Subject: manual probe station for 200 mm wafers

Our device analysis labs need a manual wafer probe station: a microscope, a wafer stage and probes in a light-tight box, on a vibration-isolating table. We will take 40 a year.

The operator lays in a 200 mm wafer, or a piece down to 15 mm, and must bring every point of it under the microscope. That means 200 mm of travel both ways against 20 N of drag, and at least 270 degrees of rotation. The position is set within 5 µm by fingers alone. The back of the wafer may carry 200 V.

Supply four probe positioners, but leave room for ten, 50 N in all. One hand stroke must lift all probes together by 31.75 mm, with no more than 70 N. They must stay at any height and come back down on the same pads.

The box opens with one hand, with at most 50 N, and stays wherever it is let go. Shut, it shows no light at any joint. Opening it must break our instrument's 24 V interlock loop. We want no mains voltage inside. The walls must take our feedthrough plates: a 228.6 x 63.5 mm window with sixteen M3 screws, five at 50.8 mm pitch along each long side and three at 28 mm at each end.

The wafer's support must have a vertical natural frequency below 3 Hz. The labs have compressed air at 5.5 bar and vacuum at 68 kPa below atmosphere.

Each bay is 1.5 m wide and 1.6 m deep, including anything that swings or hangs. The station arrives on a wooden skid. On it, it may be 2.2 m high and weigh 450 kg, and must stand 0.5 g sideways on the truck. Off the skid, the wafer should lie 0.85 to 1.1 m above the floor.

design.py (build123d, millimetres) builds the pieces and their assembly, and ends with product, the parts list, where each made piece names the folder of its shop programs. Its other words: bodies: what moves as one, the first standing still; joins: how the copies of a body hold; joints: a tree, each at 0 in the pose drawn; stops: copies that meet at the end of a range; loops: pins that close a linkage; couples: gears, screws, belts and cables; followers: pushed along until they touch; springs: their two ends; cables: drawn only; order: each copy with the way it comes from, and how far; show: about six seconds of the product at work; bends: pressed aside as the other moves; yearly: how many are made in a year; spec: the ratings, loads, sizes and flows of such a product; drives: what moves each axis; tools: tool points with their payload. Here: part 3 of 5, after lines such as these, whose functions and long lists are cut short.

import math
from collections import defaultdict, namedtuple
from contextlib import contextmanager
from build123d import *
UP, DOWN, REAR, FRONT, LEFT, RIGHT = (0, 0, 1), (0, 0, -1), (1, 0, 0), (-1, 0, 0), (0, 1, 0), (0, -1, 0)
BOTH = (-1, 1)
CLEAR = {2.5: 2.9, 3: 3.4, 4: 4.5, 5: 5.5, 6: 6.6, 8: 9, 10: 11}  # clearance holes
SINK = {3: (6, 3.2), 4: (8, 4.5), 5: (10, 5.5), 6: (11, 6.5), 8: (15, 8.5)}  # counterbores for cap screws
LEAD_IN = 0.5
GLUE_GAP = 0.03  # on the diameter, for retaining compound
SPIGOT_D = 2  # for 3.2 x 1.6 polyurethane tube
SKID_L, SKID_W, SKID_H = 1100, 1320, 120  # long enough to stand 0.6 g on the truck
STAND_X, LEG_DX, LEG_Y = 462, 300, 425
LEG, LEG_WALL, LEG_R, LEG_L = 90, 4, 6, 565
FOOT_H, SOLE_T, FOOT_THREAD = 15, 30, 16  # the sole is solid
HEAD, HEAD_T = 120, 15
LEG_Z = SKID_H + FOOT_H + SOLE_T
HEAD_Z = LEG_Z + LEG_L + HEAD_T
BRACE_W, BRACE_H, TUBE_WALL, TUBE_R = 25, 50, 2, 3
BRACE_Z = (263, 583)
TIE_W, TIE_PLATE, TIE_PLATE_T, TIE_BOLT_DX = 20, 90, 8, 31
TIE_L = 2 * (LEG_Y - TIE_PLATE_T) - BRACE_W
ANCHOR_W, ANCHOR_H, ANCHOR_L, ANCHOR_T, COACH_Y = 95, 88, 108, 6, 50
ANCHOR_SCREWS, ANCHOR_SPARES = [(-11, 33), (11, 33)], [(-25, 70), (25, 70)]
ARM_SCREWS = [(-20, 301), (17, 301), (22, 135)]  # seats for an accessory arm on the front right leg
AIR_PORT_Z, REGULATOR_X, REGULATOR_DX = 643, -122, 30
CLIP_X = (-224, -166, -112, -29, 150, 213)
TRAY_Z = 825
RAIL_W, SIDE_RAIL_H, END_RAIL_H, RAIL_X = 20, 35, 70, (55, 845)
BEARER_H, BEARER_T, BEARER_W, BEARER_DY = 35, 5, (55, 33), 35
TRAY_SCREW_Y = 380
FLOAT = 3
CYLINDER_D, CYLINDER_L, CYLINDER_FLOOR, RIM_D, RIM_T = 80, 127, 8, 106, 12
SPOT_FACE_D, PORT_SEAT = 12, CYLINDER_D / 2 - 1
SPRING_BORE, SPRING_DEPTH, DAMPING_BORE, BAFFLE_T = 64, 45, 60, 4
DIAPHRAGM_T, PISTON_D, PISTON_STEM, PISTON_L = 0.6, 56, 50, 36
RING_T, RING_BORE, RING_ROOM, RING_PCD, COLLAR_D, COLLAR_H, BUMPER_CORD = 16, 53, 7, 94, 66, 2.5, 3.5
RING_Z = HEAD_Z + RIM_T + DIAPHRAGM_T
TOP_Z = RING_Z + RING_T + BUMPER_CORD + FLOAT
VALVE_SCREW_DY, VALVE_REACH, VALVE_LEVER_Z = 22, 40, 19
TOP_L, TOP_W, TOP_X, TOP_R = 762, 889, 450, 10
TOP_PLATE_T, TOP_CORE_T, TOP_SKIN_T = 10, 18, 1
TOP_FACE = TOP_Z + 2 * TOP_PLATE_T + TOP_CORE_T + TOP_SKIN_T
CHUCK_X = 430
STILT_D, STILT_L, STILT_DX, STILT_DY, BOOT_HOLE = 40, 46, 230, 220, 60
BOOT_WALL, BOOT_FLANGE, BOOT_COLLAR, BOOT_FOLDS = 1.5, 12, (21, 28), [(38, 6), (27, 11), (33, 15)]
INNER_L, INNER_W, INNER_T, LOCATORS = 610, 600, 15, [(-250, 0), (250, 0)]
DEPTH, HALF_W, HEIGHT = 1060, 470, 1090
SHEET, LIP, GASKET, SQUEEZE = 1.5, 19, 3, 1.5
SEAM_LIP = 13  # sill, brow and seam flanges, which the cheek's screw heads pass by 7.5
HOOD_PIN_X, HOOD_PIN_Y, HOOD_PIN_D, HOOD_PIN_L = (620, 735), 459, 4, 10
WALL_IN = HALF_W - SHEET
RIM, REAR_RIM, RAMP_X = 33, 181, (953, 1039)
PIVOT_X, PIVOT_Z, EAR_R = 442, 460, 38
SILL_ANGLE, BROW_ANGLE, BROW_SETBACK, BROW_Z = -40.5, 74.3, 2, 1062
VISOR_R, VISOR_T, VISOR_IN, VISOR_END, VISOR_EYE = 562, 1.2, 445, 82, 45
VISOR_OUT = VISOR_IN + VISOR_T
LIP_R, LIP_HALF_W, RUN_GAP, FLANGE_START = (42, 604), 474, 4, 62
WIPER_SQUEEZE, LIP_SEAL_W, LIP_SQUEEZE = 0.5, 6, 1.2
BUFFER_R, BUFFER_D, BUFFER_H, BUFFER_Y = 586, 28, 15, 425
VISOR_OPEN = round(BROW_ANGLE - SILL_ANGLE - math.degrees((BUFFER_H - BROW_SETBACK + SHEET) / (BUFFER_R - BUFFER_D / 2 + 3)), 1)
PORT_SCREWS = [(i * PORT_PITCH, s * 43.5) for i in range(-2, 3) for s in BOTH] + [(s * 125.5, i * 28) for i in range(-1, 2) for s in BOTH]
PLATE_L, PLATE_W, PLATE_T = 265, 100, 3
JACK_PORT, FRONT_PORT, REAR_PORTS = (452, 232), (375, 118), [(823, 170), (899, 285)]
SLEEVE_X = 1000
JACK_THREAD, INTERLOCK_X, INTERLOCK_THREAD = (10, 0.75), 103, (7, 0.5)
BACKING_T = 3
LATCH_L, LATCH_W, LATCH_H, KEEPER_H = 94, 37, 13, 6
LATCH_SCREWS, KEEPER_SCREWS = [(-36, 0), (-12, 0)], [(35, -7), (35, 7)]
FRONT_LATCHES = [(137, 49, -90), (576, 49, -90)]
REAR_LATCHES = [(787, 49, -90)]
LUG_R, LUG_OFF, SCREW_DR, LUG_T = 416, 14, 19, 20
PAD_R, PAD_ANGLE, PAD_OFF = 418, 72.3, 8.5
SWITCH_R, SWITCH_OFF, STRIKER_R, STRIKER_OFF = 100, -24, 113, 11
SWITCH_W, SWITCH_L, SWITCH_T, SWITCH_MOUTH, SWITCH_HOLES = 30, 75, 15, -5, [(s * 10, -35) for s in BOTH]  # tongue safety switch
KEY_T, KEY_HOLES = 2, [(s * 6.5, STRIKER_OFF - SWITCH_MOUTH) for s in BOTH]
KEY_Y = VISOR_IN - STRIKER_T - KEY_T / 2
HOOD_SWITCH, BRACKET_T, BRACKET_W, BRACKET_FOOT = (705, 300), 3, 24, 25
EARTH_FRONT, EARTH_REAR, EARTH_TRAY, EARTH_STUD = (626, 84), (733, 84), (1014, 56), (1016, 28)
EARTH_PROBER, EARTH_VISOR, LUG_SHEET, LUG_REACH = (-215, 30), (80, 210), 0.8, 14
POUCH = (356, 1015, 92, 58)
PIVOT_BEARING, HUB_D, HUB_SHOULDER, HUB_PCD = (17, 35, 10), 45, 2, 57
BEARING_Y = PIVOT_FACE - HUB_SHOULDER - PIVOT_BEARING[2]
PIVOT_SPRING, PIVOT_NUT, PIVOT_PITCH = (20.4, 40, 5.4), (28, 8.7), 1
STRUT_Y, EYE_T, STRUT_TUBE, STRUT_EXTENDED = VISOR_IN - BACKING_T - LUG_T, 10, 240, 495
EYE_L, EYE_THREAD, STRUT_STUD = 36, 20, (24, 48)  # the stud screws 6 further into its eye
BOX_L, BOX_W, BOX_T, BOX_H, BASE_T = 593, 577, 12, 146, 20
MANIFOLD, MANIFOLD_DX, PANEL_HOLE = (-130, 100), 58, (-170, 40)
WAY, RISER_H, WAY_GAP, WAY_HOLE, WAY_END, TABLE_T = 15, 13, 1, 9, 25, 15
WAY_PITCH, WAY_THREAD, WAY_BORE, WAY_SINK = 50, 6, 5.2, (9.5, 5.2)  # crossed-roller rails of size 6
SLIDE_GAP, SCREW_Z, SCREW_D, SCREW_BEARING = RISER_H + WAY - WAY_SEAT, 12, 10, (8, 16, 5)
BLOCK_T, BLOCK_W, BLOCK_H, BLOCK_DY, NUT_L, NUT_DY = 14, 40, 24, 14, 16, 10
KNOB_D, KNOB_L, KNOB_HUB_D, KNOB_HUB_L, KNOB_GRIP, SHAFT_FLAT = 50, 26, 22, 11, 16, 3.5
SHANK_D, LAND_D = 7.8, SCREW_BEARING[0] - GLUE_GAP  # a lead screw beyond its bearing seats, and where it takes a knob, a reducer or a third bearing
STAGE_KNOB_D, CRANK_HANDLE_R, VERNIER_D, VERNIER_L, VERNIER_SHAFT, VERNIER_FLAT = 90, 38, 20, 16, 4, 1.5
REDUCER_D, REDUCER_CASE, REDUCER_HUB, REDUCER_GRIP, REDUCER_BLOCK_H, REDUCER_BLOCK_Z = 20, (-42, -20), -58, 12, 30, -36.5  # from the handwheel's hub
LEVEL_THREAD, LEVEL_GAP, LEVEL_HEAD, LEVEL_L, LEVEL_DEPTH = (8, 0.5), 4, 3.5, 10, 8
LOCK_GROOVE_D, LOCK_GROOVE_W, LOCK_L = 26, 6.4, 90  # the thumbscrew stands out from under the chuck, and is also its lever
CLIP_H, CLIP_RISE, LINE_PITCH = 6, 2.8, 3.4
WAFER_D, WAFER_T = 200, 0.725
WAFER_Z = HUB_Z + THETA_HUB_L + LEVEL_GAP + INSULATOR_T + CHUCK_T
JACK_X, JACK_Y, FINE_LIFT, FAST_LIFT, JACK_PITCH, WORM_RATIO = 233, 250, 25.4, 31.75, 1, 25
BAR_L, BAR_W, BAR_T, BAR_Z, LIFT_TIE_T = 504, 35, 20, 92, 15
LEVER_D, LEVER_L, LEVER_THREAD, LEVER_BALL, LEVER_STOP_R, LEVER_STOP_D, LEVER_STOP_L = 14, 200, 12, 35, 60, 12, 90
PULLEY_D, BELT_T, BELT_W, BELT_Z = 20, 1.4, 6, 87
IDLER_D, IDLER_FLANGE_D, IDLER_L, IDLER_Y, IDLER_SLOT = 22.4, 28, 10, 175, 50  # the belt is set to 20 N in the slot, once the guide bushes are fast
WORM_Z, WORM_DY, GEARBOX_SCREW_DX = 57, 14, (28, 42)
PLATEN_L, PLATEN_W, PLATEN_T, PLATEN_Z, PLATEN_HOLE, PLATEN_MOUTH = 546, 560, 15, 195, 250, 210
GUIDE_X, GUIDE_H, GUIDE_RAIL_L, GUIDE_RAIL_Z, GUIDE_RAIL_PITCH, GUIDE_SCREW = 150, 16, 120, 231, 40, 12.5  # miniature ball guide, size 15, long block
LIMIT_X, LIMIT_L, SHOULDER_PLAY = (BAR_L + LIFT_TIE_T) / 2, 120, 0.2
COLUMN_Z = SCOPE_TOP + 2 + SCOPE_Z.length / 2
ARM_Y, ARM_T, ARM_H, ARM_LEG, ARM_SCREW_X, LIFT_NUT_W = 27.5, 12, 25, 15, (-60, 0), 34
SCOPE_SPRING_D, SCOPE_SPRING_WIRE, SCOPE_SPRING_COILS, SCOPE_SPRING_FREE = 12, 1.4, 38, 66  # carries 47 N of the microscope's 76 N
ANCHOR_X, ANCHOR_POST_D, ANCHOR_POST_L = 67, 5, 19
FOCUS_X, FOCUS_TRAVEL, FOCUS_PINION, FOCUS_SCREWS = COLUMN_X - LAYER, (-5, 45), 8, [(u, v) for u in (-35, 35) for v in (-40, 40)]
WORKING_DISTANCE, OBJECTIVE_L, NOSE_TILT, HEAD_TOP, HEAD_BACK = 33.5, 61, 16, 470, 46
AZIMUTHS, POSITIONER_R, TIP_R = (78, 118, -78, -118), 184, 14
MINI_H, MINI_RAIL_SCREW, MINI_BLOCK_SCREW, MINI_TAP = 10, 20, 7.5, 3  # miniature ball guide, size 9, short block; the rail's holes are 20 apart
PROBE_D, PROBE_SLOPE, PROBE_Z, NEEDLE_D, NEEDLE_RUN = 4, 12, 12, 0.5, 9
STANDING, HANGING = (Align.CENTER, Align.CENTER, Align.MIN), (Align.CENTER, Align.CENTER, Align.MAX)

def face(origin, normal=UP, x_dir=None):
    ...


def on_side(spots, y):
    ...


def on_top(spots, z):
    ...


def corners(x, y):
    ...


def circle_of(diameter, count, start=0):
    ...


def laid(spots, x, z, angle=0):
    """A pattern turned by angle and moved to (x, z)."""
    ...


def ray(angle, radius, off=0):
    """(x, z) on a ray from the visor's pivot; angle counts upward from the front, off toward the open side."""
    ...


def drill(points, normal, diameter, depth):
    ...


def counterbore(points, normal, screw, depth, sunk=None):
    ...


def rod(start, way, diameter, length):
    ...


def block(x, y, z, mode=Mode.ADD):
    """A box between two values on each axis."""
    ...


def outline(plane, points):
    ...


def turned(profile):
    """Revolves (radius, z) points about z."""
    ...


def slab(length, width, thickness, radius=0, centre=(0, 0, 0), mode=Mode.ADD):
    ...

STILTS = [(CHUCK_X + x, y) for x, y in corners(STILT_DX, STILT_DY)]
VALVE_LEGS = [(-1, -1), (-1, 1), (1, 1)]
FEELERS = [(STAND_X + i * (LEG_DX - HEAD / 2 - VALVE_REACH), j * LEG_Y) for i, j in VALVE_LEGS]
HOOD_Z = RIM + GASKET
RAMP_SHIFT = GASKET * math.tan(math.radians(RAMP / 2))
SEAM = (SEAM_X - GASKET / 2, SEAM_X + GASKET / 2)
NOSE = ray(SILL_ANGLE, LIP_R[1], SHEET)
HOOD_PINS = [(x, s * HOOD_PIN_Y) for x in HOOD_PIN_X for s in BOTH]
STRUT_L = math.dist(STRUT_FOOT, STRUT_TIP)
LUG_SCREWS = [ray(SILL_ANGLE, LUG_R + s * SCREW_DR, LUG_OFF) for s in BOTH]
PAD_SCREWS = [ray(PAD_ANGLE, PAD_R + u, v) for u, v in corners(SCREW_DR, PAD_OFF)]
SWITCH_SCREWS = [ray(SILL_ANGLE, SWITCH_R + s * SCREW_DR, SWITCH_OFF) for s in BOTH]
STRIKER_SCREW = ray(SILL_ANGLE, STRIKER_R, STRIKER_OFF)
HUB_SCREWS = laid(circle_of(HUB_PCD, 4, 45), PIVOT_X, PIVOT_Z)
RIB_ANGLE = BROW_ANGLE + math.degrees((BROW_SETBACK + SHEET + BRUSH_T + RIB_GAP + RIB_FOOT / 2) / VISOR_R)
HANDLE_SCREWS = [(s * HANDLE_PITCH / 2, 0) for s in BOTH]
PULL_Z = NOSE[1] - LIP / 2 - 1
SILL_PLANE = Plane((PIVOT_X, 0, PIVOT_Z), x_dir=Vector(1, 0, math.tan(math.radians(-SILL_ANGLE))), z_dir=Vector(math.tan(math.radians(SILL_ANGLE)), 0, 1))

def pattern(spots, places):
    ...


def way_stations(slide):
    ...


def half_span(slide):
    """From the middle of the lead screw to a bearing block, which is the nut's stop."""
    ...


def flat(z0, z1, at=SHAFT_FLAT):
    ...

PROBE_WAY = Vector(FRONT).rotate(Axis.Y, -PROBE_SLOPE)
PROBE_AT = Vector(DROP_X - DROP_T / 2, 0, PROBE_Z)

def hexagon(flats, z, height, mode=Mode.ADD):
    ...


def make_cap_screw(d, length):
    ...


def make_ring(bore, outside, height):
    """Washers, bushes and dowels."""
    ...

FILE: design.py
def make_levelling_valve():
    with BuildPart() as valve:
        block((0, 3), (-29, 29), (-HEAD_T, 0))
        block((0, 52), (-14, 14), (-3, 0))
        block((20, 48), (-13, 13), (-50, -3))
        block((6, 12), (-5, 5), (0, VALVE_LEVER_Z - 0.8))
        drill([(3, s * VALVE_SCREW_DY, -HEAD_T / 2) for s in BOTH], REAR, CLEAR[4], 3)
    return valve.part


def make_valve_lever():
    with BuildPart() as lever:
        block((6, VALVE_REACH + 8), (-5, 5), (VALVE_LEVER_Z - 0.8, VALVE_LEVER_Z))
    return lever.part


def make_tube_clip():
    with BuildPart() as clip:
        block((-7, 7), (-7, 7), (-7, 0))
        drill([(7, 0, -4)], REAR, 3.6, 14)
    return clip.part


def make_light_boot():
    """A thin bellows, far softer than an air spring, so that it doesn't carry the tray's vibration to the prober."""
    neck, hole = (STILT_D - 1) / 2, BOOT_HOLE / 2
    inside = [(hole, BOOT_WALL), *BOOT_FOLDS, *[(neck, z) for z in BOOT_COLLAR]]
    flange = [(hole, 0), (hole + BOOT_FLANGE, 0), (hole + BOOT_FLANGE, BOOT_WALL)]
    with BuildPart() as boot:
        turned(flange + [(r + BOOT_WALL, z) for r, z in inside] + inside[::-1])
    return boot.part


TAPE = (HALF_W - LIP + 1, HALF_W - 0.5)


def make_rim_seal():
    """Rim and seam seals are drawn at their free thickness; the latches squeeze them by a third"""
    free = GASKET + SQUEEZE
    shift = RAMP_SHIFT * free / GASKET
    line = [(0.5, RIM), (RAMP_X[0], RIM), (RAMP_X[1], REAR_RIM), (DEPTH - 0.5, REAR_RIM), (DEPTH - 0.5, REAR_RIM + free),
            (RAMP_X[1] - shift, REAR_RIM + free), (RAMP_X[0] - shift, RIM + free), (0.5, RIM + free)]
    with BuildPart() as seal:
        extrude(outline(Plane.XZ, line), TAPE[1], both=True)
        block((LIP - 1, DEPTH - LIP + 1), (-TAPE[0], TAPE[0]), (0, HEIGHT), Mode.SUBTRACT)
        drill(on_top(HOOD_PINS, RIM + free), UP, HOOD_PIN_D, free)
    return seal.part


def make_seam_seal():
    free, foot = (SEAM[0], SEAM[1] + SQUEEZE), HOOD_Z + SQUEEZE
    with BuildPart() as seal:
        block(free, (-TAPE[1], TAPE[1]), (foot, HEIGHT - 0.5))
        block(free, (SEAM_LIP - 0.5 - HALF_W, HALF_W - SEAM_LIP + 0.5), (foot, HEIGHT - SEAM_LIP + 0.5), Mode.SUBTRACT)
    return seal.part


def make_lip_seal():
    """Soft and narrow, so that the visor's weight squeezes it; drawn at its free thickness"""
    height, inside = (-GASKET, LIP_SQUEEZE), HALF_W - 4 - LIP_SEAL_W
    with BuildPart() as seal:
        block((-VISOR_R - LIP, -FLANGE_START), (-inside - LIP_SEAL_W, inside + LIP_SEAL_W), height)
        block((LIP_SEAL_W - VISOR_R - LIP, 0), (-inside, inside), height, Mode.SUBTRACT)
    return seal.part


def make_latch():
    """Concealed draw latch: its crowned lever reaches over the keeper."""
    half = LATCH_L / 2
    with BuildPart() as latch:
        with BuildSketch(Plane.XZ):
            with BuildLine():
                Polyline((-half, LATCH_H - 4), (-half, 0), (10, 0), (10, KEEPER_H), (half, KEEPER_H), (half, LATCH_H - 4))
                ThreePointArc((half, LATCH_H - 4), (0, LATCH_H), (-half, LATCH_H - 4))
            make_face()
        extrude(amount=LATCH_W / 2, both=True)
        fillet(latch.edges().filter_by(GeomType.CIRCLE), 1.5)
        drill(on_top(LATCH_SCREWS, 0), DOWN, 4, 7)
    return latch.part


def make_keeper():
    with BuildPart() as keeper:
        slab(12, 26, KEEPER_H, centre=(KEEPER_SCREWS[0][0], 0, 0))
        drill(on_top(KEEPER_SCREWS, 0), DOWN, 4, KEEPER_H)
    return keeper.part


def make_jack(length=PLATE_T + 5):
    """Bayonet bulkhead jack, 9.6 barrel (IEC 61169-8)."""
    thread = JACK_THREAD[0] / 2
    with BuildPart() as jack:
        turned([(0, -length - 12), (4, -length - 12), (4, -length), (thread, -length), (thread, 0), (8.5, 0), (8.5, 1), (4.8, 1), (4.8, 16), (4.1, 16), (4.1, 9), (1, 9), (1, 14), (0, 14)])
        hexagon(14, 1, 3)
        for s in BOTH:
            rod((0, s * 4.5, 12), (0, s, 0), 2, 1.3)
    return jack.part


def make_blanking_plug():
    with BuildPart() as plug:
        turned([(0, -6), (JACK_THREAD[0] / 2, -6), (JACK_THREAD[0] / 2, 0), (8, 0), (8, 1.5), (6, 2.5), (0, 2.5)])
    return plug.part


CONTACT_DY, CONTACT_L = 1.3, 20


def make_interlock_socket():
    thread = INTERLOCK_THREAD[0] / 2
    with BuildPart() as socket:
        turned([(2.5, -14), (thread, -14), (thread, 0), (5, 0), (5, 3), (2.5, 3)])
    return socket.part


def make_interlock_insert():
    with BuildPart() as insert:
        rod((0, 0, -2), DOWN, 5, 13)
        drill([(0, s * CONTACT_DY, -2) for s in BOTH], UP, 1, 13)
    return insert.part


def make_interlock_contact():
    with BuildPart() as contact:
        rod((0, 0, -2), DOWN, 1, CONTACT_L - 2)
    return contact.part


SLEEVE_ROWS = [(-10, 0, 29, 100), (-70, 26, 48, 100), (-125, 55, 66, 85), (-160, 62, 62, 62), (-182, 58, 34, 34), (-192, 55, 17, 17)]  # z, x, half sizes


def make_cable_sleeve():
    with BuildPart() as sleeve:
        for cloth, mode in ((0, Mode.ADD), (2.5, Mode.SUBTRACT)):
            rings = [Face(Wire([Edge.make_ellipse(a - cloth, b - cloth, Plane((x, 0, z)))])) for z, x, a, b in SLEEVE_ROWS]
            loft(rings, mode=mode)
            extrude(rings[0], SHEET - SLEEVE_ROWS[0][0], dir=UP, mode=mode)
    return sleeve.part


def make_earth_lug(screw):
    """Toothed ring terminal; its tongue lies along x."""
    with BuildPart() as lug:
        Cylinder(screw + 0.5, LUG_SHEET, align=STANDING)
        block((0, LUG_REACH), (-2.2, 2.2), (0, LUG_SHEET))
        block((LUG_REACH - 6, LUG_REACH), (-2.2, 2.2), (0, 4))
        drill([(0, 0, LUG_SHEET)], UP, screw + 0.3, LUG_SHEET)
    return lug.part


def make_label_pouch():
    with BuildPart() as pouch:
        slab(*POUCH[2:], 0.8, 4)
    return pouch.part


def make_buffer():
    r = BUFFER_D / 2
    with BuildPart() as buffer:
        turned([(3, 0), (r, 0), (r, BUFFER_H - 3), (r - 3, BUFFER_H), (0, BUFFER_H), (0, 9), (3, 9)])
    return buffer.part


SWITCH_TERMINALS = [(s * 6, -SWITCH_L - 4) for s in BOTH]


def make_door_switch():
    """The origin is the mouth of its slot, which takes only the coded key; it is screwed on by its +z face."""
    with BuildPart() as switch:
        slab(SWITCH_W, SWITCH_L, SWITCH_T, 2, (0, -SWITCH_L / 2, -SWITCH_T / 2))
        block((-9.5, 9.5), (-21, 0), (-1.5, 1.5), Mode.SUBTRACT)
        counterbore(on_top(SWITCH_HOLES, -SWITCH_T / 2), DOWN, 4, SWITCH_T)
        for at in on_top(SWITCH_TERMINALS, 0):
            rod(at, LEFT, 5, 4)
    return switch.part


def make_switch_key():
    with BuildPart() as key:
        slab(24, 16, KEY_T, 2, (0, KEY_HOLES[0][1], -KEY_T / 2))
        slab(12, 28, KEY_T, 2, (0, -4, -KEY_T / 2))
        slab(7, 6, KEY_T, 1, (0, -12, -KEY_T / 2), Mode.SUBTRACT)
        drill(on_top(KEY_HOLES, KEY_T / 2), UP, CLEAR[4], KEY_T)
    return key.part


def make_pivot_nut():
    outside, height = PIVOT_NUT
    with BuildPart() as nut:
        add(make_ring(PIVOT_BEARING[0], outside, height))
        with PolarLocations(outside / 2, 4):
            Box(4, 4, height, align=STANDING, mode=Mode.SUBTRACT)
    return nut.part


def strut_eye(x):
    rod((x, 0, -EYE_T / 2), UP, 17, EYE_T)
    drill([(x, 0, EYE_T / 2)], UP, 8.1, EYE_T)


def make_gas_spring_eye():
    with BuildPart() as eye:
        rod((5, 0, 0), REAR, EYE_T - 0.4, EYE_L - 5)
        drill([(EYE_L, 0, 0)], REAR, 6, EYE_THREAD)
        strut_eye(0)
    return eye.part


def make_gas_spring_tube():
    tip, end = STRUT_STUD
    with BuildPart() as tube:
        rod((tip, 0, 0), REAR, 6, end - tip)
        rod((end, 0, 0), REAR, 18, STRUT_TUBE)
        drill([(end + STRUT_TUBE, 0, 0)], REAR, 8.1, STRUT_TUBE - 20)
    return tube.part


def make_gas_spring_rod():
    with BuildPart() as plunger:
        rod((STRUT_L - 5, 0, 0), FRONT, 8, STRUT_TUBE)
        strut_eye(STRUT_L)
    return plunger.part


def way_rail(slide, vee):
    """One rail of a crossed-roller way, with y = 0 its running face; the moving rail carries the roller cage."""
    middle = WAY / 2
    section = [(0, 0), (WAY, 0), (WAY, WAY), (0, WAY), (0, middle + abs(vee)), (vee, middle), (0, middle - abs(vee))]
    extrude(outline(Plane.YZ, section), slide.length / 2, both=True)
    return [(x, WAY_HOLE, WAY) for x in way_stations(slide)]


def make_fixed_way(slide):
    """Bolted through from above; the M6 threads are not used, and are drawn at their core."""
    with BuildPart() as way:
        holes = way_rail(slide, 3)
        drill(holes, UP, WAY_BORE, WAY)
        drill(holes, UP, *WAY_SINK)
    return way.part


def make_moving_way(slide):
    with BuildPart() as way:
        holes = way_rail(slide, -3 - WAY_GAP)
        drill(holes, UP, WAY_THREAD, WAY)
        drill([(x, y, 0) for x, y, _ in holes], DOWN, *WAY_SINK)
    return way.part


def make_rail_screw():
    """Its waist lets the set screws move the rail."""
    with BuildPart() as screw:
        add(make_cap_screw(5, 35))
        with Locations((0, 0, -25)):
            add(make_ring(3.8, 6, 25), mode=Mode.SUBTRACT)
    return screw.part


def make_lead_screw(slide):
    """Along z, with the knob's end at +z. Only the two bearing seats are ground to k5; a bearing passes freely over all beyond them."""
    half, r, journal, shank, land = half_span(slide), SCREW_D / 2, SCREW_BEARING[0] / 2, SHANK_D / 2, LAND_D / 2
    seat = half + SCREW_BEARING[2]
    grip, end = (slide.knob + REDUCER_HUB, slide.knob + REDUCER_HUB + REDUCER_GRIP) if slide.reduction else (slide.knob, slide.knob + KNOB_GRIP)
    step_up = min(grip, slide.steady or grip) - 1
    with BuildPart() as screw:
        turned([(0, -seat - 1), (journal - LEAD_IN, -seat - 1), (journal, -seat), (journal, -half), (r, -half), (r, half), (journal, half), (journal, seat), (shank, seat + 1),
                (shank, step_up - 1), (land, step_up), (land, end - LEAD_IN), (land - LEAD_IN, end), (0, end)])
        flat(grip, end)
    return screw.part


REDUCER_LOCK_Z, VERNIER_Z = REDUCER_HUB + REDUCER_GRIP / 2, KNOB_L + 1


def make_reducer_case():
    back, front = REDUCER_CASE
    r = (REDUCER_D - GLUE_GAP) / 2
    with BuildPart() as case:
        turned([(6.02, back), (r - LEAD_IN, back), (r, back + LEAD_IN), (r, front - LEAD_IN), (r - LEAD_IN, front), (6.02, front)])
    return case.part


def make_reducer_carrier():
    """The slow shaft: its hub takes the lead screw, and its hollow end the handwheel."""
    back, front, bore, floor = REDUCER_CASE[0] - 0.05, REDUCER_CASE[1] + 0.05, VERNIER_SHAFT / 2 + 0.01, REDUCER_HUB + REDUCER_GRIP + 1
    with BuildPart() as carrier:
        turned([(0, floor), (4, floor), (4, REDUCER_HUB), (7.5, REDUCER_HUB), (7.5, back), (6, back), (6, front), (7.5, front), (7.5, front + 1), (LAND_D / 2, front + 1),
                (LAND_D / 2, KNOB_L), (bore, KNOB_L), (bore, -29.95), (3.55, -29.95), (3.55, -36.05), (0, -36.05)])
        flat(0, KNOB_L)
        drill([(7.5, 0, REDUCER_LOCK_Z)], REAR, 4, 7.5)
    return carrier.part


def make_reducer_shaft():
    r, end = VERNIER_SHAFT / 2 - 0.01, VERNIER_Z + VERNIER_L - 1
    with BuildPart() as shaft:
        turned([(0, -36), (3.5, -36), (3.5, -30), (r, -30), (r, end - LEAD_IN), (r - LEAD_IN, end), (0, end)])
        flat(VERNIER_Z, end, VERNIER_FLAT)
    return shaft.part


def make_crank_handle():
    with BuildPart() as handle:
        turned([(0, -9), (2.5, -9), (2.5, 0), (5, 0), (5, 5), (7, 26), (7, 33), (5, 35), (0, 35)])
    return handle.part


def make_levelling_screw():
    """z = 0 is the face of its capstan head, which a 2 mm pin turns in the gap."""
    with BuildPart() as screw:
        Cylinder(6.5, LEVEL_HEAD, align=STANDING)
        for x, y in circle_of(13, 6):
            drill([(x, y, LEVEL_HEAD / 2)], (x, y, 0), 2, 3)
        Cylinder(LEVEL_THREAD[0] / 2, LEVEL_L, align=STANDING)
        drill([(0, 0, LEVEL_L)], UP, CLEAR[4], LEVEL_L)
    return screw.part


def make_hose_clip():
    """Four lines lie side by side in it, along x."""
    with BuildPart() as clip:
        slab(14, 20, CLIP_H, 2)
        block((-7, 7), (-2 * LINE_PITCH - 0.2, 2 * LINE_PITCH + 0.2), (CLIP_RISE - 1.8, CLIP_RISE + 1.8), Mode.SUBTRACT)
    return clip.part


def make_lead_nut():
    with BuildPart() as nut:
        block((-NUT_L / 2, NUT_L / 2), (-15, 15), (3, SLIDE_GAP))
        drill([(NUT_L / 2, 0, SCREW_Z)], REAR, SCREW_D, NUT_L)
        drill([(0, s * NUT_DY, SLIDE_GAP) for s in BOTH], UP, 4, 14)
    return nut.part


def make_lift_nut():
    """It slides on the column, which keeps it from turning, and reaches under the arm's leg."""
    with BuildPart() as nut:
        block((-NUT_L / 2, NUT_L / 2), (-LIFT_NUT_W, 15), (0.05, SLIDE_GAP - 1))
        drill([(NUT_L / 2, 0, SCREW_Z)], REAR, SCREW_D, NUT_L)
    return nut.part


def make_spring_anchor():
    """The spring's hook goes through its cross hole."""
    r, hook = ANCHOR_POST_D / 2, SLIDE_GAP / 2
    with BuildPart() as anchor:
        turned([(0, -8), (2, -8), (2, 0), (r, 0), (r, ANCHOR_POST_L), (0, ANCHOR_POST_L)])
        hexagon(7, 0, hook - SCOPE_SPRING_D / 2 - 1)
        drill([(0, r, hook)], LEFT, 2, ANCHOR_POST_D)
    return anchor.part


def guide_section(play):
    right = [(7.5 + play, 0), (7.5 + play, 6 + play), (6 + play, 7.5), (7.5 + play, 9 - play), (7.5 + play, 10 + play)]
    return outline(Plane.YZ, right + [(-y, z) for y, z in reversed(right)])


def make_guide_rail():
    with BuildPart() as rail:
        extrude(guide_section(0), GUIDE_RAIL_L / 2, both=True)
        drill([(i * GUIDE_RAIL_PITCH, 0, 0) for i in (-1, 0, 1)], DOWN, 4, 7)
    return rail.part


def make_guide_carriage():
    """Its balls are preloaded, and leave no play."""
    with BuildPart() as carriage:
        block((-29.4, 29.4), (-16, 16), (4, GUIDE_H))
        extrude(guide_section(0), 30, both=True, mode=Mode.SUBTRACT)
        drill(on_top(corners(GUIDE_SCREW, GUIDE_SCREW), GUIDE_H), UP, 3, 4)
    return carriage.part


def make_pulley():
    """GT2, 32 teeth; z = 0 is the middle of the belt."""
    r, half = PULLEY_D / 2, BELT_W / 2 + 0.2
    with BuildPart() as pulley:
        turned([(4, -14), (9, -14), (9, -half - 1), (12.5, -half - 1), (12.5, -half), (r, -half), (r, half), (12.5, half), (12.5, half + 1), (4, half + 1)])
        drill([(9, 0, -9)], REAR, 4, 9)
    return pulley.part


def make_idler_wheel():
    """GT2, 36 teeth; z = 0 is the middle of the belt."""
    r, rim, half = IDLER_D / 2, IDLER_FLANGE_D / 2, BELT_W / 2 + 0.5
    with BuildPart() as wheel:
        turned([(4.52, -half - 0.75), (rim, -half - 0.75), (rim, -half), (r, -half), (r, half), (rim, half), (rim, half + 0.75), (4.52, half + 0.75)])
    return wheel.part


def make_idler_sleeve():
    half = IDLER_L / 2
    with BuildPart() as sleeve:
        turned([(3.05, -half), (4.5, -half), (4.5, half), (3.05, half)])
    return sleeve.part


def make_belt():
    wheels = [(Vector(i * JACK_X, j * JACK_Y), PULLEY_D / 2) for i, j in ((1, 1), (-1, 1), (-1, -1), (1, -1))] + [(Vector(LIMIT_X, IDLER_Y), IDLER_D / 2)]
    with BuildPart() as belt:
        for back, mode in ((BELT_T, Mode.ADD), (0, Mode.SUBTRACT)):
            with BuildSketch():
                with BuildLine():
                    runs = []
                    for (a, ra), (b, rb) in zip(wheels, wheels[1:] + wheels[:1]):
                        out = (b - a).normalized().rotate(Axis.Z, -math.degrees(math.acos((ra - rb) / (b - a).length)))
                        runs.append(Line(a + out * (ra + back), b + out * (rb + back)))
                    for run, after in zip(runs, runs[1:] + runs[:1]):
                        TangentArc(run @ 1, after @ 0, tangent=run % 1)
                make_face()
            extrude(amount=BELT_W / 2, both=True, mode=mode)
    return belt.part


def make_gearbox_case():
    """The origin is on the wheel's axis, level with the worm."""
    foot = BAR_Z - WORM_Z
    with BuildPart() as case:
        block((-20, 48), (-16, 26), (-14, 14))
        block((22, 48), (-6, 6), (14, foot))
        drill([(0, 0, 14)], UP, 11.1, 28)
        drill([(0, 0, 10)], UP, 14.1, 20)
        drill([(-20, WORM_DY, 0)], FRONT, 8.1, 40)
        drill([(10, WORM_DY, 0)], REAR, 13.1, 20)
        drill([(x, 0, foot) for x in GEARBOX_SCREW_DX], UP, 4, 14)
    return case.part


def make_gearbox_wheel():
    with BuildPart() as wheel:
        Cylinder(7, 19.96)
        Cylinder(5.5, 28)
        Cylinder(4, 28, mode=Mode.SUBTRACT)
        block((SHAFT_FLAT, 4.5), (-2.5, 2.5), (-14, 14))
    return wheel.part


WORM_KNOB = BOX_L / 2 + 4 - JACK_X


def make_gearbox_worm():
    with BuildPart() as worm:
        turned([(0, -18), (4, -18), (4, -9.95), (6.5, -9.95), (6.5, 9.95), (4, 9.95), (4, WORM_KNOB + KNOB_GRIP), (0, WORM_KNOB + KNOB_GRIP)])
        flat(WORM_KNOB, WORM_KNOB + KNOB_GRIP)
    return worm.part


BALL_AT = LEVER_L - LEVER_BALL / 2


def make_lever():
    thread = LEVER_THREAD / 2
    with BuildPart() as lever:
        turned([(0, -14), (thread, -14), (thread, 0), (LEVER_D / 2, 0), (LEVER_D / 2, BALL_AT), (0, BALL_AT)])
    return lever.part


def make_lever_ball():
    with BuildPart() as ball:
        Sphere(LEVER_BALL / 2)
        drill([(0, 0, -LEVER_BALL / 2)], DOWN, LEVER_D, LEVER_BALL / 2)
    return ball.part


def make_thumbscrew():
    with BuildPart() as screw:
        turned([(0, -LOCK_L), (3, -LOCK_L), (3, 0), (6, 0), (6, 9), (12, 10), (12, 15), (0, 15)])
    return screw.part


def make_hose_barb(thread):
    r, spigot, bore = thread / 2, SPIGOT_D / 2, SPIGOT_D / 4
    with BuildPart() as barb:
        turned([(bore, -4), (r, -4), (r, 0), (r + 1.5, 0), (r + 1.5, 3), (spigot, 3), (spigot, 9), (bore, 9)])
    return barb.part


def make_wafer():
    """SEMI M1, 200 mm, with its notch."""
    with BuildPart() as wafer:
        Cylinder(WAFER_D / 2, WAFER_T, align=STANDING)
        drill([(-WAFER_D / 2, 0, WAFER_T)], UP, 3, WAFER_T)
    return wafer.part


VALVE_PITCH = 20


def make_valve_manifold():
    """Five toggle valves, with a barb above each and the inlet below."""
    with BuildPart() as manifold:
        slab(2 * MANIFOLD_DX + 14, 22, 16)
        for i in range(-2, 3):
            rod((i * VALVE_PITCH, 0, 16), UP, 9, 4)
            rod((i * VALVE_PITCH, 0, 18), (0, -0.3, 1), 3.5, 16)
            rod((i * VALVE_PITCH, 11, 8), LEFT, SPIGOT_D, 7)
        rod((0, -11, 8), RIGHT, 3.5, 8)  # for 5 x 3 hose
        drill([(s * MANIFOLD_DX, 0, 16) for s in BOTH], UP, CLEAR[4], 16)
    return manifold.part


VALVE_SPIGOTS = corners(2, 2)


def make_chuck_valve():
    """One spigot for the supply, and one for each zone. A turn of the knob opens the zones from the middle outward, and vents the others."""
    thread = JACK_THREAD[0] / 2
    with BuildPart() as valve:
        turned([(0, -22), (4.2, -22), (4.2, -18), (thread, -18), (thread, 0), (11, 0), (11, 14), (3, 14), (3, 16), (9, 16), (8, 28), (0, 28)])
        for at in on_top(VALVE_SPIGOTS, -30):
            rod(at, UP, SPIGOT_D, 8)
        block((-2, 2), (0, 13), (16, 26))
    return valve.part


FOCUS_KNOB_X, FOCUS_FACE = FOCUS_X - 27, HEAD_BACK + 14
SHOULDER_Z = WAFER_Z + WAFER_T + WORKING_DISTANCE + OBJECTIVE_L
NOSE_AXIS = Axis((0, 0, SHOULDER_Z + 90), Vector(DOWN).rotate(Axis.Y, NOSE_TILT))
OBJECTIVES = [Location(NOSE_AXIS.position) * Location((0, 0, 0), NOSE_AXIS.direction, turn) * Pos(0, 0, -90) for turn in (-90, 0, 90)]
EYE_WAY = Vector(FRONT).rotate(Axis.Y, 30)
EYEPIECES = [face(Vector(-40, s * 32, 425) + EYE_WAY * 85, EYE_WAY) for s in BOTH]


def dovetail(play):
    root = FOCUS_KNOB_X - FOCUS_PINION - 0.5 + play
    return [(FOCUS_FACE - 1, -12 - play), (root, -18 - play), (root, 18 + play), (FOCUS_FACE - 1, 12 + play)]


def make_focus_block():
    with BuildPart() as mount:
        block((FOCUS_X - 8, FOCUS_X), (-48, 48), (COLUMN_Z - 45, COLUMN_Z + 45))
        block((FOCUS_FACE + 0.05, FOCUS_X), (-28, 28), (COLUMN_Z - 60, COLUMN_Z + 50))
        extrude(outline(Plane.XY.offset(COLUMN_Z), dovetail(0.05)), 70, both=True, mode=Mode.SUBTRACT)
        drill([(FOCUS_KNOB_X, 28, COLUMN_Z)], LEFT, 2 * FOCUS_PINION + 0.1, 56)
        drill([(FOCUS_X - 8, v, COLUMN_Z + u) for u, v in FOCUS_SCREWS], FRONT, CLEAR[5], 8)
    return mount.part


def make_focus_slide():
    with BuildPart() as slide:
        block((HEAD_BACK, FOCUS_FACE), (-26, 26), (HEAD_TOP - 130, HEAD_TOP))
        extrude(outline(Plane.XY.offset(HEAD_TOP), dovetail(0)), 130, dir=DOWN)
        drill([(HEAD_BACK + 7, s * 17, HEAD_TOP) for s in BOTH], UP, 4, 14)
    return slide.part


def make_focus_knob():
    half = [(FOCUS_PINION, 28.1), (18, 28.1), (18, 50), (16, 54), (11, 54), (11, 68), (9, 70), (0, 70)]
    with BuildPart() as knob:
        turned([(r, -z) for r, z in reversed(half)] + half)
    return knob.part


def make_microscope():
    """Trinocular head with its nosepiece, C-mount camera port and light guide port."""
    rows = [(SHOULDER_Z + 22, -60, 30, 40), (345, -68, HEAD_BACK, 48), (405, -74, HEAD_BACK, 52), (445, -50, HEAD_BACK, 42)]
    with BuildPart() as head:
        for z, front, back, half in rows:
            with BuildSketch(Plane(((front + back) / 2, 0, z))):
                RectangleRounded(back - front, 2 * half, 14)
        loft(ruled=True)
        block((HEAD_BACK - 16, HEAD_BACK), (-26, 26), (440, HEAD_TOP))
        block((HEAD_BACK - 16, FOCUS_FACE - 0.5), (-26, 26), (HEAD_TOP, HEAD_TOP + 10))
        drill([(HEAD_BACK + 7, s * 17, HEAD_TOP + 10) for s in BOTH], UP, CLEAR[4], 10)
        with Locations(face(NOSE_AXIS.position + NOSE_AXIS.direction * 62, NOSE_AXIS.direction)):
            Cylinder(44, 19, align=STANDING)
            with Locations((0, 0, 19)):
                Cone(44, 4, 11.5, align=STANDING)
        with Locations(*OBJECTIVES):
            Cylinder(17, 8, align=HANGING, mode=Mode.SUBTRACT)
        with Locations(face((-40, 0, 425), EYE_WAY, LEFT)):
            Box(76, 40, 45, align=STANDING)
            with Locations((0, 0, 45)):
                Box(104, 42, 40, align=STANDING)
        rod((-8, 0, 440), UP, 42, 48)
        rod((-8, 0, 488), UP, 25.4, 12)
        rod((16, -28, 440), UP, 20, 36)
    return head.part


def make_objective():
    with BuildPart() as objective:
        turned([(0, 0), (15, 0), (15, -8), (16, -8), (16, -24), (14.5, -24), (14.5, 5 - OBJECTIVE_L), (10, -OBJECTIVE_L), (0, -OBJECTIVE_L)])
    return objective.part


def make_eyepiece():
    with BuildPart() as eyepiece:
        turned([(0, 0), (15, 0), (15, 28), (18, 28), (18, 52), (14, 52), (12, 47), (0, 47)])
    return eyepiece.part


def mini_section(play):
    right = [(4.5 + play, 0), (4.5 + play, 3.5 + play), (3.5 + play, 4.5), (4.5 + play, 5.5 - play), (4.5 + play, 6.5 + play)]
    return outline(Plane.YZ, right + [(-y, z) for y, z in reversed(right)])


def make_mini_rail():
    with BuildPart() as rail:
        extrude(mini_section(0), MINI_RAIL_SCREW + 5, both=True)
        counterbore([(i * MINI_RAIL_SCREW, 0, 6.5) for i in (-1, 0, 1)], UP, 3, 6.5, 3.5)
    return rail.part


def make_mini_carriage():
    with BuildPart() as carriage:
        block((-10.5, 10.5), (-10, 10), (2, MINI_H))
        extrude(mini_section(0.02), 11, both=True, mode=Mode.SUBTRACT)
        drill([(0, s * MINI_BLOCK_SCREW, MINI_H) for s in BOTH], UP, 3, MINI_TAP)
    return carriage.part


TIP = Vector(TIP_R - POSITIONER_R, 0, WAFER_Z + WAFER_T + 0.05 - PLATEN_Z - PLATEN_T)
PROBE_L = (PROBE_AT.X - TIP.X - NEEDLE_RUN) / math.cos(math.radians(PROBE_SLOPE))
NEEDLE_ROOT = PROBE_AT + PROBE_WAY * PROBE_L


def make_probe_holder():
    with BuildPart() as holder:
        rod(PROBE_AT - PROBE_WAY * 4, PROBE_WAY, PROBE_D, PROBE_L - 20)
        rod(PROBE_AT, PROBE_WAY, 2.4, PROBE_L + 1)
        rod(PROBE_AT + PROBE_WAY * 16, UP, 3, 8)
        add(make_needle(), mode=Mode.SUBTRACT)
    return holder.part


def make_needle():
    with BuildPart() as needle:
        with Locations(face(NEEDLE_ROOT, TIP - NEEDLE_ROOT)):
            Cone(NEEDLE_D / 2, 0.05, (TIP - NEEDLE_ROOT).length, align=STANDING)
    return needle.part


# ---- Places, bodies and order of assembly

places, bodies = defaultdict(list), defaultdict(list)
joins, joints, stops, loops, couples, followers, springs, bends, drives, tools = ([] for _ in range(10))
order, benches = [], []
BOX = Pos(0, 0, TRAY_Z)
PROBER = Pos(CHUCK_X, 0, TOP_FACE + STILT_L + INNER_T)
bodies["frame"] = []


def spot(frame, point=(0, 0, 0)):
    return [round(v, 4) for v in (frame * Pos(*point)).position]


def heading(frame, way=UP):
    return [round(v, 6) for v in (frame * Pos(*way)).position - frame.position]


def place(piece, body, *locations):
    names = [f"{piece}-{len(places[piece]) + k + 1}" for k in range(len(locations))]
    places[piece] += locations
    bodies[body] += names
    return names


def step(names, way=UP, travel=80, **how):
    move = how or {"from": list(way), "travel": travel}
    (benches[-1] if benches else order).append({"put": list(names), **move})
    return names


def put(piece, body, locations, way=UP, travel=80, **how):
    return step(place(piece, body, *locations), way, travel, **how)


def one(piece, body, location, way=UP, travel=80, **how):
    return put(piece, body, [location], way, travel, **how)[0]


def screws(piece, body, frame, points, normal):
    length = float(piece.rpartition("x")[2])
    return put(piece, body, [frame * face(p, normal) for p in points], heading(frame, normal), length + 10)


def join(how, first, *others):
    joins.extend([first, other, how] for other in others)


@contextmanager
def bench(name, way=UP, travel=300, **how):
    """What is put inside is built aside, and then goes in as one."""
    benches.append([])
    yield
    order.append({"group": name, "steps": benches.pop()})
    step(["@" + name], way, travel, **how)


def joint(name, kind, on, frame, axis, span=None, moves=None, **more):
    joints.append({"name": name, "type": kind, "on": on, "moves": moves or name, "at": spot(frame), "axis": heading(frame, axis), **({"range": list(span)} if span else {}), **more})


def stop(name, at, *between):
    stops.append({"joint": name, "at": at, "between": list(between)})


def copies(piece, shape):
    return [location * shape for location in places[piece]]


def leg_frame(i, j, z=0):
    """At a leg, with +x toward the other leg of its side frame."""
    return Pos(STAND_X + i * LEG_DX, j * LEG_Y, z) * Rot(0, 0, 90 + 90 * i)

def build_stand():
    one("Skid", "frame", Pos(STAND_X, 0, 0))
    for j, name in ((-1, "right frame"), (1, "left frame")):
        with bench(name, (0, j, 0), 200):
            front = one("Front right leg" if j < 0 else "Leg", "frame", leg_frame(-1, j, LEG_Z + LEG_L / 2))
            braces = put("Brace", "frame", [face((STAND_X, j * LEG_Y, z), REAR, (0, 0, j)) for z in BRACE_Z], REAR)
            rear = one("Leg", "frame", leg_frame(1, j, LEG_Z + LEG_L / 2), REAR)
            for i, leg in ((-1, front), (1, rear)):
                sole = one("Sole plate", "frame", Pos(STAND_X + i * LEG_DX, j * LEG_Y, LEG_Z - SOLE_T) * Rot(0, 0, 90 + 90 * j), DOWN)
                join("weld", leg, *braces, sole, one("Head plate", "frame", leg_frame(i, j, HEAD_Z)))
            put("Levelling foot", "frame", [leg_frame(i, j, SKID_H) for i in BOTH], DOWN, 50)
        for z in BRACE_Z * (j < 0):
            with bench(f"tie at {z}", LEFT, 100):
                tie = one("Tie", "frame", face((STAND_X, 0, z), RIGHT, REAR))
                join("weld", tie, *[one("Tie plate", "frame", face((STAND_X, s * TIE_L / 2, z), (0, s, 0), REAR), (0, s, 0)) for s in BOTH])
    for j in BOTH:
        out, outer = (0, j, 0), j * (LEG_Y + LEG / 2)
        seats = [(STAND_X + s * TIE_BOLT_DX, j * (LEG_Y + BRACE_W / 2), z) for s in BOTH for z in BRACE_Z]
        put("Crush sleeve", "frame", [face(p, (0, -j, 0)) for p in seats], out, 30)
        put("Washer M8", "frame", [face(p, out) for p in seats], out, 20)
        screws("Cap screw M8x35", "frame", Pos(0, j * 1.6, 0), seats, out)
        feet = [Pos(STAND_X + i * LEG_DX, outer, SKID_H) * Rot(0, 0, 90 + 90 * j) for i in BOTH]
        put("Floor bracket", "frame", feet, out)
        for foot in feet:
            screws("Bright button screw M8x16", "frame", foot, on_side(ANCHOR_SCREWS, -ANCHOR_T), RIGHT)
        put("Coach washer", "frame", [foot * Pos(0, -COACH_Y, ANCHOR_T) for foot in feet], UP, 20)
        put("Coach screw", "frame", [foot * Pos(0, -COACH_Y, ANCHOR_T + 3) for foot in feet], UP, 60)
    arm, seats = leg_frame(-1, -1, LEG_Z), on_side(ARM_SCREWS, -LEG / 2)
    join("crimp", "Front right leg-1", *put("Large rivet nut", "frame", [arm * face(p, LEFT) for p in seats], RIGHT, 25))
    screws("Bright button screw M8x16", "frame", arm, seats, RIGHT)

    pistons, bumpers = [], []
    for i, j in corners(1, 1):
        head = leg_frame(i, j, HEAD_Z)
        cylinder = one("Air cylinder", "frame", head, UP, CYLINDER_L + 10)
        join("press", cylinder, one("Baffle", "frame", head * Pos(0, 0, RIM_T - SPRING_DEPTH)))
        diaphragm = one("Diaphragm", "frame", head * Pos(0, 0, RIM_T))
        pistons.append(one("Piston", "top", leg_frame(i, j, TOP_Z - PISTON_L)))
        ring = one("Clamp ring", "frame", leg_frame(i, j, RING_Z))
        screws("Cap screw M5x35", "frame", leg_frame(i, j, RING_Z), on_top(circle_of(RING_PCD, 6, 30), RING_T - SINK[5][1]), UP)
        bumpers.append(one("Landing bumper", "frame", leg_frame(i, j, RING_Z + RING_T + BUMPER_CORD / 2), UP, 20))
        join("press", ring, bumpers[-1])  # stretched over the collar
        bends.append([diaphragm, pistons[-1]])
        mouth = leg_frame(i, j, AIR_PORT_Z) * face((PORT_SEAT, 0, 0), REAR, UP)
        if (i, j) in VALVE_LEGS:
            one("Air tee" if j < 0 else "Air fitting", "frame", mouth, heading(mouth), 30)
        else:
            gauge = place("Leg gauge", "frame", mouth * Pos(0, 0, 54)) + place("Leg gauge dial", "frame", mouth * Pos(0, 0, 77))
            step(place("Gauge tee", "frame", mouth) + gauge, heading(mouth), 30)
    levers = []
    for i, j in VALVE_LEGS:
        seat = leg_frame(i, j, HEAD_Z) * Pos(HEAD / 2, 0, 0)
        levers += place("Valve lever", "frame", seat)
        step(place("Levelling valve", "frame", seat) + levers[-1:], (-i, 0, 0), 40)
        screws("Cap screw M4x12", "frame", seat, [(3, s * VALVE_SCREW_DY, -HEAD_T / 2) for s in BOTH], REAR)
    seat = Pos(STAND_X + REGULATOR_X, LEG_Y - BRACE_W / 2, BRACE_Z[1])
    dial = seat * face((0, -44, -45), RIGHT)
    join("crimp", "Brace-4", *put("Rivet nut", "frame", [seat * face((s * REGULATOR_DX, 0, 0), LEFT) for s in BOTH], RIGHT, 20))
    step(place("Regulator", "frame", seat) + place("Regulator gauge", "frame", dial) + place("Regulator dial", "frame", dial * Pos(0, 0, 23)), RIGHT)
    screws("Button screw M5x10", "frame", seat, [(s * REGULATOR_DX, -2, 0) for s in BOTH], RIGHT)
    join("glue", "Brace-2", *put("Tube clip", "frame", [Pos(STAND_X + x, -LEG_Y - 2, BRACE_Z[1] - BRACE_H / 2) for x in CLIP_X], DOWN, 20))

    heels = [Pos(STAND_X + i * (LEG_DX + HEAD / 2), 0, TRAY_Z - END_RAIL_H) * Rot(0, 0, 90 + 90 * i) for i in BOTH]
    with bench("guard frame", UP, 120):
        ends = [face((x, 0, TRAY_Z - END_RAIL_H / 2), RIGHT, REAR) for x in RAIL_X]
        front = one("End rail", "frame", ends[0])
        sides = put("Side rail", "frame", [face((sum(RAIL_X) / 2, j * (HALF_W - RAIL_W / 2), TRAY_Z - SIDE_RAIL_H / 2), REAR, (0, 0, j)) for j in BOTH], REAR)
        rear = one("End rail", "frame", ends[1], REAR)
        for rail, bearer, heel in zip((front, rear), ("Front bearer", "Rear bearer"), heels):
            join("weld", rail, *sides, one(bearer, "frame", heel, DOWN))
        for rail, x in zip((front, rear), RAIL_X):
            join("crimp", rail, *put("Rivet nut", "frame", [face((x, s * TRAY_SCREW_Y, TRAY_Z), DOWN) for s in BOTH], UP, 20))
            join("press", rail, *[one("Tube plug", "frame", face((x, j * HALF_W, TRAY_Z - END_RAIL_H / 2), (0, j, 0), REAR), (0, j, 0), 30) for j in BOTH])
    for heel in heels:
        screws("Black cap screw M6x16", "frame", heel, [(-BEARER_T, j * LEG_Y + s * BEARER_DY, HEAD_Z - HEAD_T / 2 - heel.position.Z) for j in BOTH for s in BOTH], FRONT)

    with bench("floating top", UP, 150):
        z, layers = TOP_Z, []
        for piece, thickness in (("Top lower plate", TOP_PLATE_T), ("Top core", TOP_CORE_T), ("Top upper plate", TOP_PLATE_T), ("Top skin", TOP_SKIN_T)):
            layers.append(one(piece, "top", Pos(TOP_X, 0, z)))
            z += thickness
        joins.extend([a, b, "glue"] for a, b in zip(layers, layers[1:]))
        put("Nut M5", "top", [face(p, DOWN) for p in on_top(FEELERS, TOP_Z)], DOWN, 20)
        feelers = screws("Hex bolt M5x20", "top", Pos(), on_top(FEELERS, HEAD_Z + VALVE_LEVER_Z + 3.5), DOWN)
    join("rests", layers[0], *pistons)
    bends.extend(map(list, zip(levers, feelers)))
    joint("float", "slide", "frame", leg_frame(-1, -1, TOP_Z), UP, (-FLOAT, FLOAT), "top")  # the top also tilts a little on its four pistons
    lift = len(pistons) * math.pi * ((SPRING_BORE + PISTON_D) / 4) ** 2
    drives.append({"joint": "float", "by": ["Air cylinder-1", pistons[0]], "rated": round(lift * 0.45), "peak": round(lift * 0.55), "speed": 0.1})  # at 450 and 550 kPa
    stop("float", -FLOAT, layers[0], bumpers[0])
    stop("float", FLOAT, pistons[0], "Clamp ring-1")


def on_wall(side, y, x, z, angle=0):
    """A place on a side of the enclosure: z outward, x at angle in the wall."""
    turn = math.radians(angle)
    return BOX * face((x, side * y, z), (0, side, 0), (math.cos(turn), 0, math.sin(turn)))


def jack_plate(side):
    return on_wall(side, WALL_IN, *JACK_PORT, 90 + 90 * side)


def wall_screws(piece, side, y, spots, body="frame"):
    return screws(piece, body, BOX, on_side(spots, side * y), (0, side, 0))


def along_sill(side, y, radius, off):
    """A place beside the visor's lower edge: z outward, y toward the open side."""
    return on_wall(side, y, *ray(SILL_ANGLE, radius, off), 90 + 90 * side - SILL_ANGLE)


def door_switch(side):
    return along_sill(side, KEY_Y, SWITCH_R, SWITCH_MOUTH)


def hood_switch(side):
    return on_wall(side, KEY_Y, *HOOD_SWITCH, 90 + 90 * side)


def inner_screws(piece, side, spots, opening, y=WALL_IN):
    """Screws that go in from inside, by way of the piece's open side."""
    aside = Vector(0, -side * 60, 0)
    put(piece, "frame", [BOX * face(p, aside) for p in on_side(spots, side * y)], path=[list(aside), list(aside + Vector(opening) * 700)])


def fit_plate(piece, outside):
    inside = outside * Pos(0, 0, -SHEET)
    name = one(piece, "frame", inside, heading(outside, DOWN), 40)
    screws("Button screw M3x5", "frame", outside, on_top(PORT_SCREWS, 0), UP)
    return name, inside


def earth_seat(side, where):
    """On the inside of a wall, with z inward and the lug's tongue upward."""
    return on_wall(side, WALL_IN, *where, 90) * Rot(180, 0, 0)


VISOR_EARTH = on_wall(-1, VISOR_IN, *ray(*EARTH_VISOR), -EARTH_VISOR[0]) * Rot(180, 0, 0)


def fit_earth(side, where):
    wall_screws("Button screw M4x8", side, HALF_W, [where])
    one("Earth lug 4", "frame", earth_seat(side, where), (0, -side, 0), 20)
    one("Nut M4", "frame", earth_seat(side, where) * Pos(0, 0, LUG_SHEET), (0, -side, 0), 20)


def fit_keepers(side, latches, opening):
    put("Keeper", "frame", [on_wall(side, HALF_W, *at) for at in latches], (0, side, 0), 20)
    inner_screws("Button screw M4x6", side, pattern(KEEPER_SCREWS, latches), opening)


def fit_wall(side, ports, handles, latches, earth, opening):
    upright = [at for at in handles if at[2] == 90]
    for where in ports:
        fit_plate("Port plate", on_wall(side, HALF_W, *where))
    put("Handle", "frame", [on_wall(side, HALF_W, *at) for at in handles], (0, side, 0), 20)
    put("Latch", "frame", [on_wall(side, HALF_W, *at) for at in latches], (0, side, 0), 20)
    inner_screws("Button screw M4x6", side, pattern(HANDLE_SCREWS, upright) + pattern(LATCH_SCREWS, latches), opening)
    for at in handles:
        if at not in upright:
            one("Handle backing", "frame", on_wall(side, WALL_IN, *at), (0, -side, 0), 20)
            inner_screws("Button screw M4x10", side, laid(HANDLE_SCREWS, *at), opening, WALL_IN - BACKING_T)
    fit_earth(side, earth)


def fit_switch(frame, screw):
    """It slides up onto its key, if that is already there."""
    one("Door switch", "frame", frame, heading(frame, RIGHT), 30)
    screws(screw, "frame", frame, on_top(SWITCH_HOLES, SINK[4][1] - SWITCH_T / 2), DOWN)


def fit_key(frame, body, screw):
    one("Switch key", body, frame, heading(frame, DOWN), 20)
    screws(screw, body, frame, on_top(KEY_HOLES, -KEY_T / 2), DOWN)


def fit_door_switch(side):
    seat = along_sill(side, WALL_IN, SWITCH_R, SWITCH_OFF)
    one("Switch bracket", "frame", seat, path=[heading(seat, (0, -14, 0)), heading(seat, (0, -14, -60))])
    wall_screws("Button screw M8x12", side, HALF_W, SWITCH_SCREWS)
    fit_switch(door_switch(side), "Cap screw M4x20")


def build_tray():
    with bench("tray", UP, 150):
        tray = one("Tray", "frame", BOX)
        ends = [one("Tray front", "frame", BOX, FRONT, 30), one("Tray back", "frame", BOX, REAR, 30)]
        join("weld", tray, *ends)
        join("press", tray, *put("Hood pin", "frame", [BOX * Pos(x, y, RIM - SHEET) for x, y in HOOD_PINS], DOWN, 15))
        for side in BOTH:
            fit_keepers(side, FRONT_LATCHES + REAR_LATCHES, UP)
            fit_earth(side, EARTH_TRAY)
        one("Earth lug 6", "frame", earth_seat(-1, EARTH_STUD) * Rot(0, 0, 60), LEFT, 20)
        put("Button screw M6x20", "frame", [earth_seat(-1, EARTH_STUD) * Pos(0, 0, LUG_SHEET)], path=[[0, 60, 0], [0, 60, 300]])
        one("Nut M6", "frame", on_wall(-1, HALF_W, *EARTH_STUD), RIGHT, 30)
        wall_screws("Button screw M6x12", 1, HALF_W, [EARTH_STUD])
        one("Nut M6", "frame", on_wall(1, WALL_IN, *EARTH_STUD) * Rot(180, 0, 0), RIGHT, 20)
        plate, _ = fit_plate("Sleeve plate", BOX * face((SLEEVE_X, 0, 0), DOWN, LEFT))
        join("glue", plate, one("Cable sleeve", "frame", BOX * Pos(SLEEVE_X, 0, 0), DOWN, 30))
        join("glue", plate, one("Cable grommet", "frame", BOX * Pos(SLEEVE_X, 0, SHEET + PLATE_T), UP, 30))
        boots = put("Light boot", "frame", [BOX * Pos(x, y, SHEET) for x, y in STILTS])  # they grip the stilts and flex with the float
        join("glue", tray, *boots, one("Rim seal", "frame", BOX))
    screws("Button screw M5x10", "frame", BOX, [(x, s * TRAY_SCREW_Y, SHEET) for x in RAIL_X for s in BOTH], UP)
    put("Stilt", "top", [Pos(x, y, TOP_FACE) for x, y in STILTS])
    table = one("Inner table", "top", PROBER * Pos(0, 0, -INNER_T))
    join("press", table, *put("Locating pin", "top", [PROBER * Pos(x, y, -INNER_T) for x, y in LOCATORS], UP, 30))
    screws("Cap screw M8x65", "top", PROBER, on_top(corners(STILT_DX, STILT_DY), -SINK[8][1]), UP)


def build_visor():
    leaves = Vector(FRONT).rotate(Axis.Y, BROW_ANGLE - 90)
    swing = {"at": spot(BOX, (PIVOT_X, 0, PIVOT_Z)), "axis": list(LEFT), "angle": 15}  # it goes in a little open, so that the rib passes under the roof's edge
    with bench("visor", turn=swing, path=[[round(v, 2) for v in leaves * 750]]):
        skin = one("Visor skin", "visor", BOX)
        x, z = ray(RIB_ANGLE, VISOR_R)
        rib = BOX * Pos(x, 0, z) * Rot(0, RIB_ANGLE - 90, 0)
        join("weld", skin, one("Skin rib", "visor", rib, heading(rib), 30))
        cheeks = [one("Visor cheek", "visor", BOX * Pos(0, y, 0), way) for y, way in ((-VISOR_OUT, RIGHT), (VISOR_IN, LEFT))]
        lip = one("Visor lip", "visor", BOX * SILL_PLANE.location, heading(SILL_PLANE.location, FRONT), 600)
        join("weld", skin, *cheeks, lip)
        join("weld", lip, *cheeks)
        for side, cheek in zip(BOTH, cheeks):
            join("weld", cheek, one("Cheek stiffener", "visor", along_sill(side, VISOR_IN, LUG_R, LUG_OFF), (0, -side, 0), 30))
        wall_screws("Button screw M4x8", -1, VISOR_OUT, [ray(*EARTH_VISOR)], body="visor")
        one("Earth lug 4", "visor", VISOR_EARTH, LEFT, 20)
        one("Nut M4", "visor", VISOR_EARTH * Pos(0, 0, LUG_SHEET), LEFT, 20)
        one("Pull", "visor", BOX * face((NOSE[0], 0, PULL_Z), FRONT, LEFT), FRONT, 20)
        screws("Button screw M4x6", "visor", BOX, [(NOSE[0] + SHEET, y, PULL_Z) for y, _ in HANDLE_SCREWS], REAR)
        for side in BOTH:
            inward, seat = (0, -side, 0), on_wall(side, BEARING_Y, PIVOT_X, PIVOT_Z)
            hub = one("Pivot hub", "visor", on_wall(side, VISOR_OUT, PIVOT_X, PIVOT_Z), (0, side, 0), 30)
            screws("Button screw M4x8", "visor", BOX, on_side(HUB_SCREWS, side * VISOR_IN), inward)
            rings = step(place("Pivot bearing outer", "visor", seat) + place("Pivot bearing inner", "frame", seat), inward, 30)
            join("press", hub, rings[0])
            one("Strut lug", "visor", along_sill(side, VISOR_IN - BACKING_T, LUG_R, LUG_OFF), inward, 30)
            one("Cheek pad", "visor", on_wall(side, VISOR_IN, *ray(PAD_ANGLE, PAD_R), -PAD_ANGLE), inward, 30)
            one("Switch striker", "visor", along_sill(side, VISOR_IN, SWITCH_R, STRIKER_OFF), inward, 30)
            for piece, spots in (("Button screw M6x16", LUG_SCREWS), ("Button screw M6x10", PAD_SCREWS), ("Button screw M3x6", [STRIKER_SCREW])):
                wall_screws(piece, side, VISOR_OUT, spots, body="visor")
            fit_key(door_switch(side), "visor", "Button screw M4x8")
    for side in BOTH:
        inward, seat = (0, -side, 0), on_wall(side, BEARING_Y, PIVOT_X, PIVOT_Z)
        one("Pivot stub", "frame", seat, inward, 40)
        one("Washer M10", "frame", on_wall(side, HALF_W, PIVOT_X, PIVOT_Z), (0, side, 0), 20)
        wall_screws("Button screw M10x20", side, HALF_W + 2, [(PIVOT_X, PIVOT_Z)])
        for piece, height in (("Pivot spacer", HUB_SHOULDER), ("Pivot spring", PIVOT_SPRING[2]), ("Pivot nut", PIVOT_NUT[1])):
            seat *= Pos(0, 0, -height)
            one(piece, "frame", seat, inward, 30)
    joint("visor", "hinge", "frame", BOX * Pos(PIVOT_X, 0, PIVOT_Z), LEFT, (0, VISOR_OPEN), holds_by=["Pivot felt-1", "Pivot hub-1"])
    stop("visor", 0, lip, "Lip seal-1")
    stop("visor", VISOR_OPEN, lip, "Buffer-1")
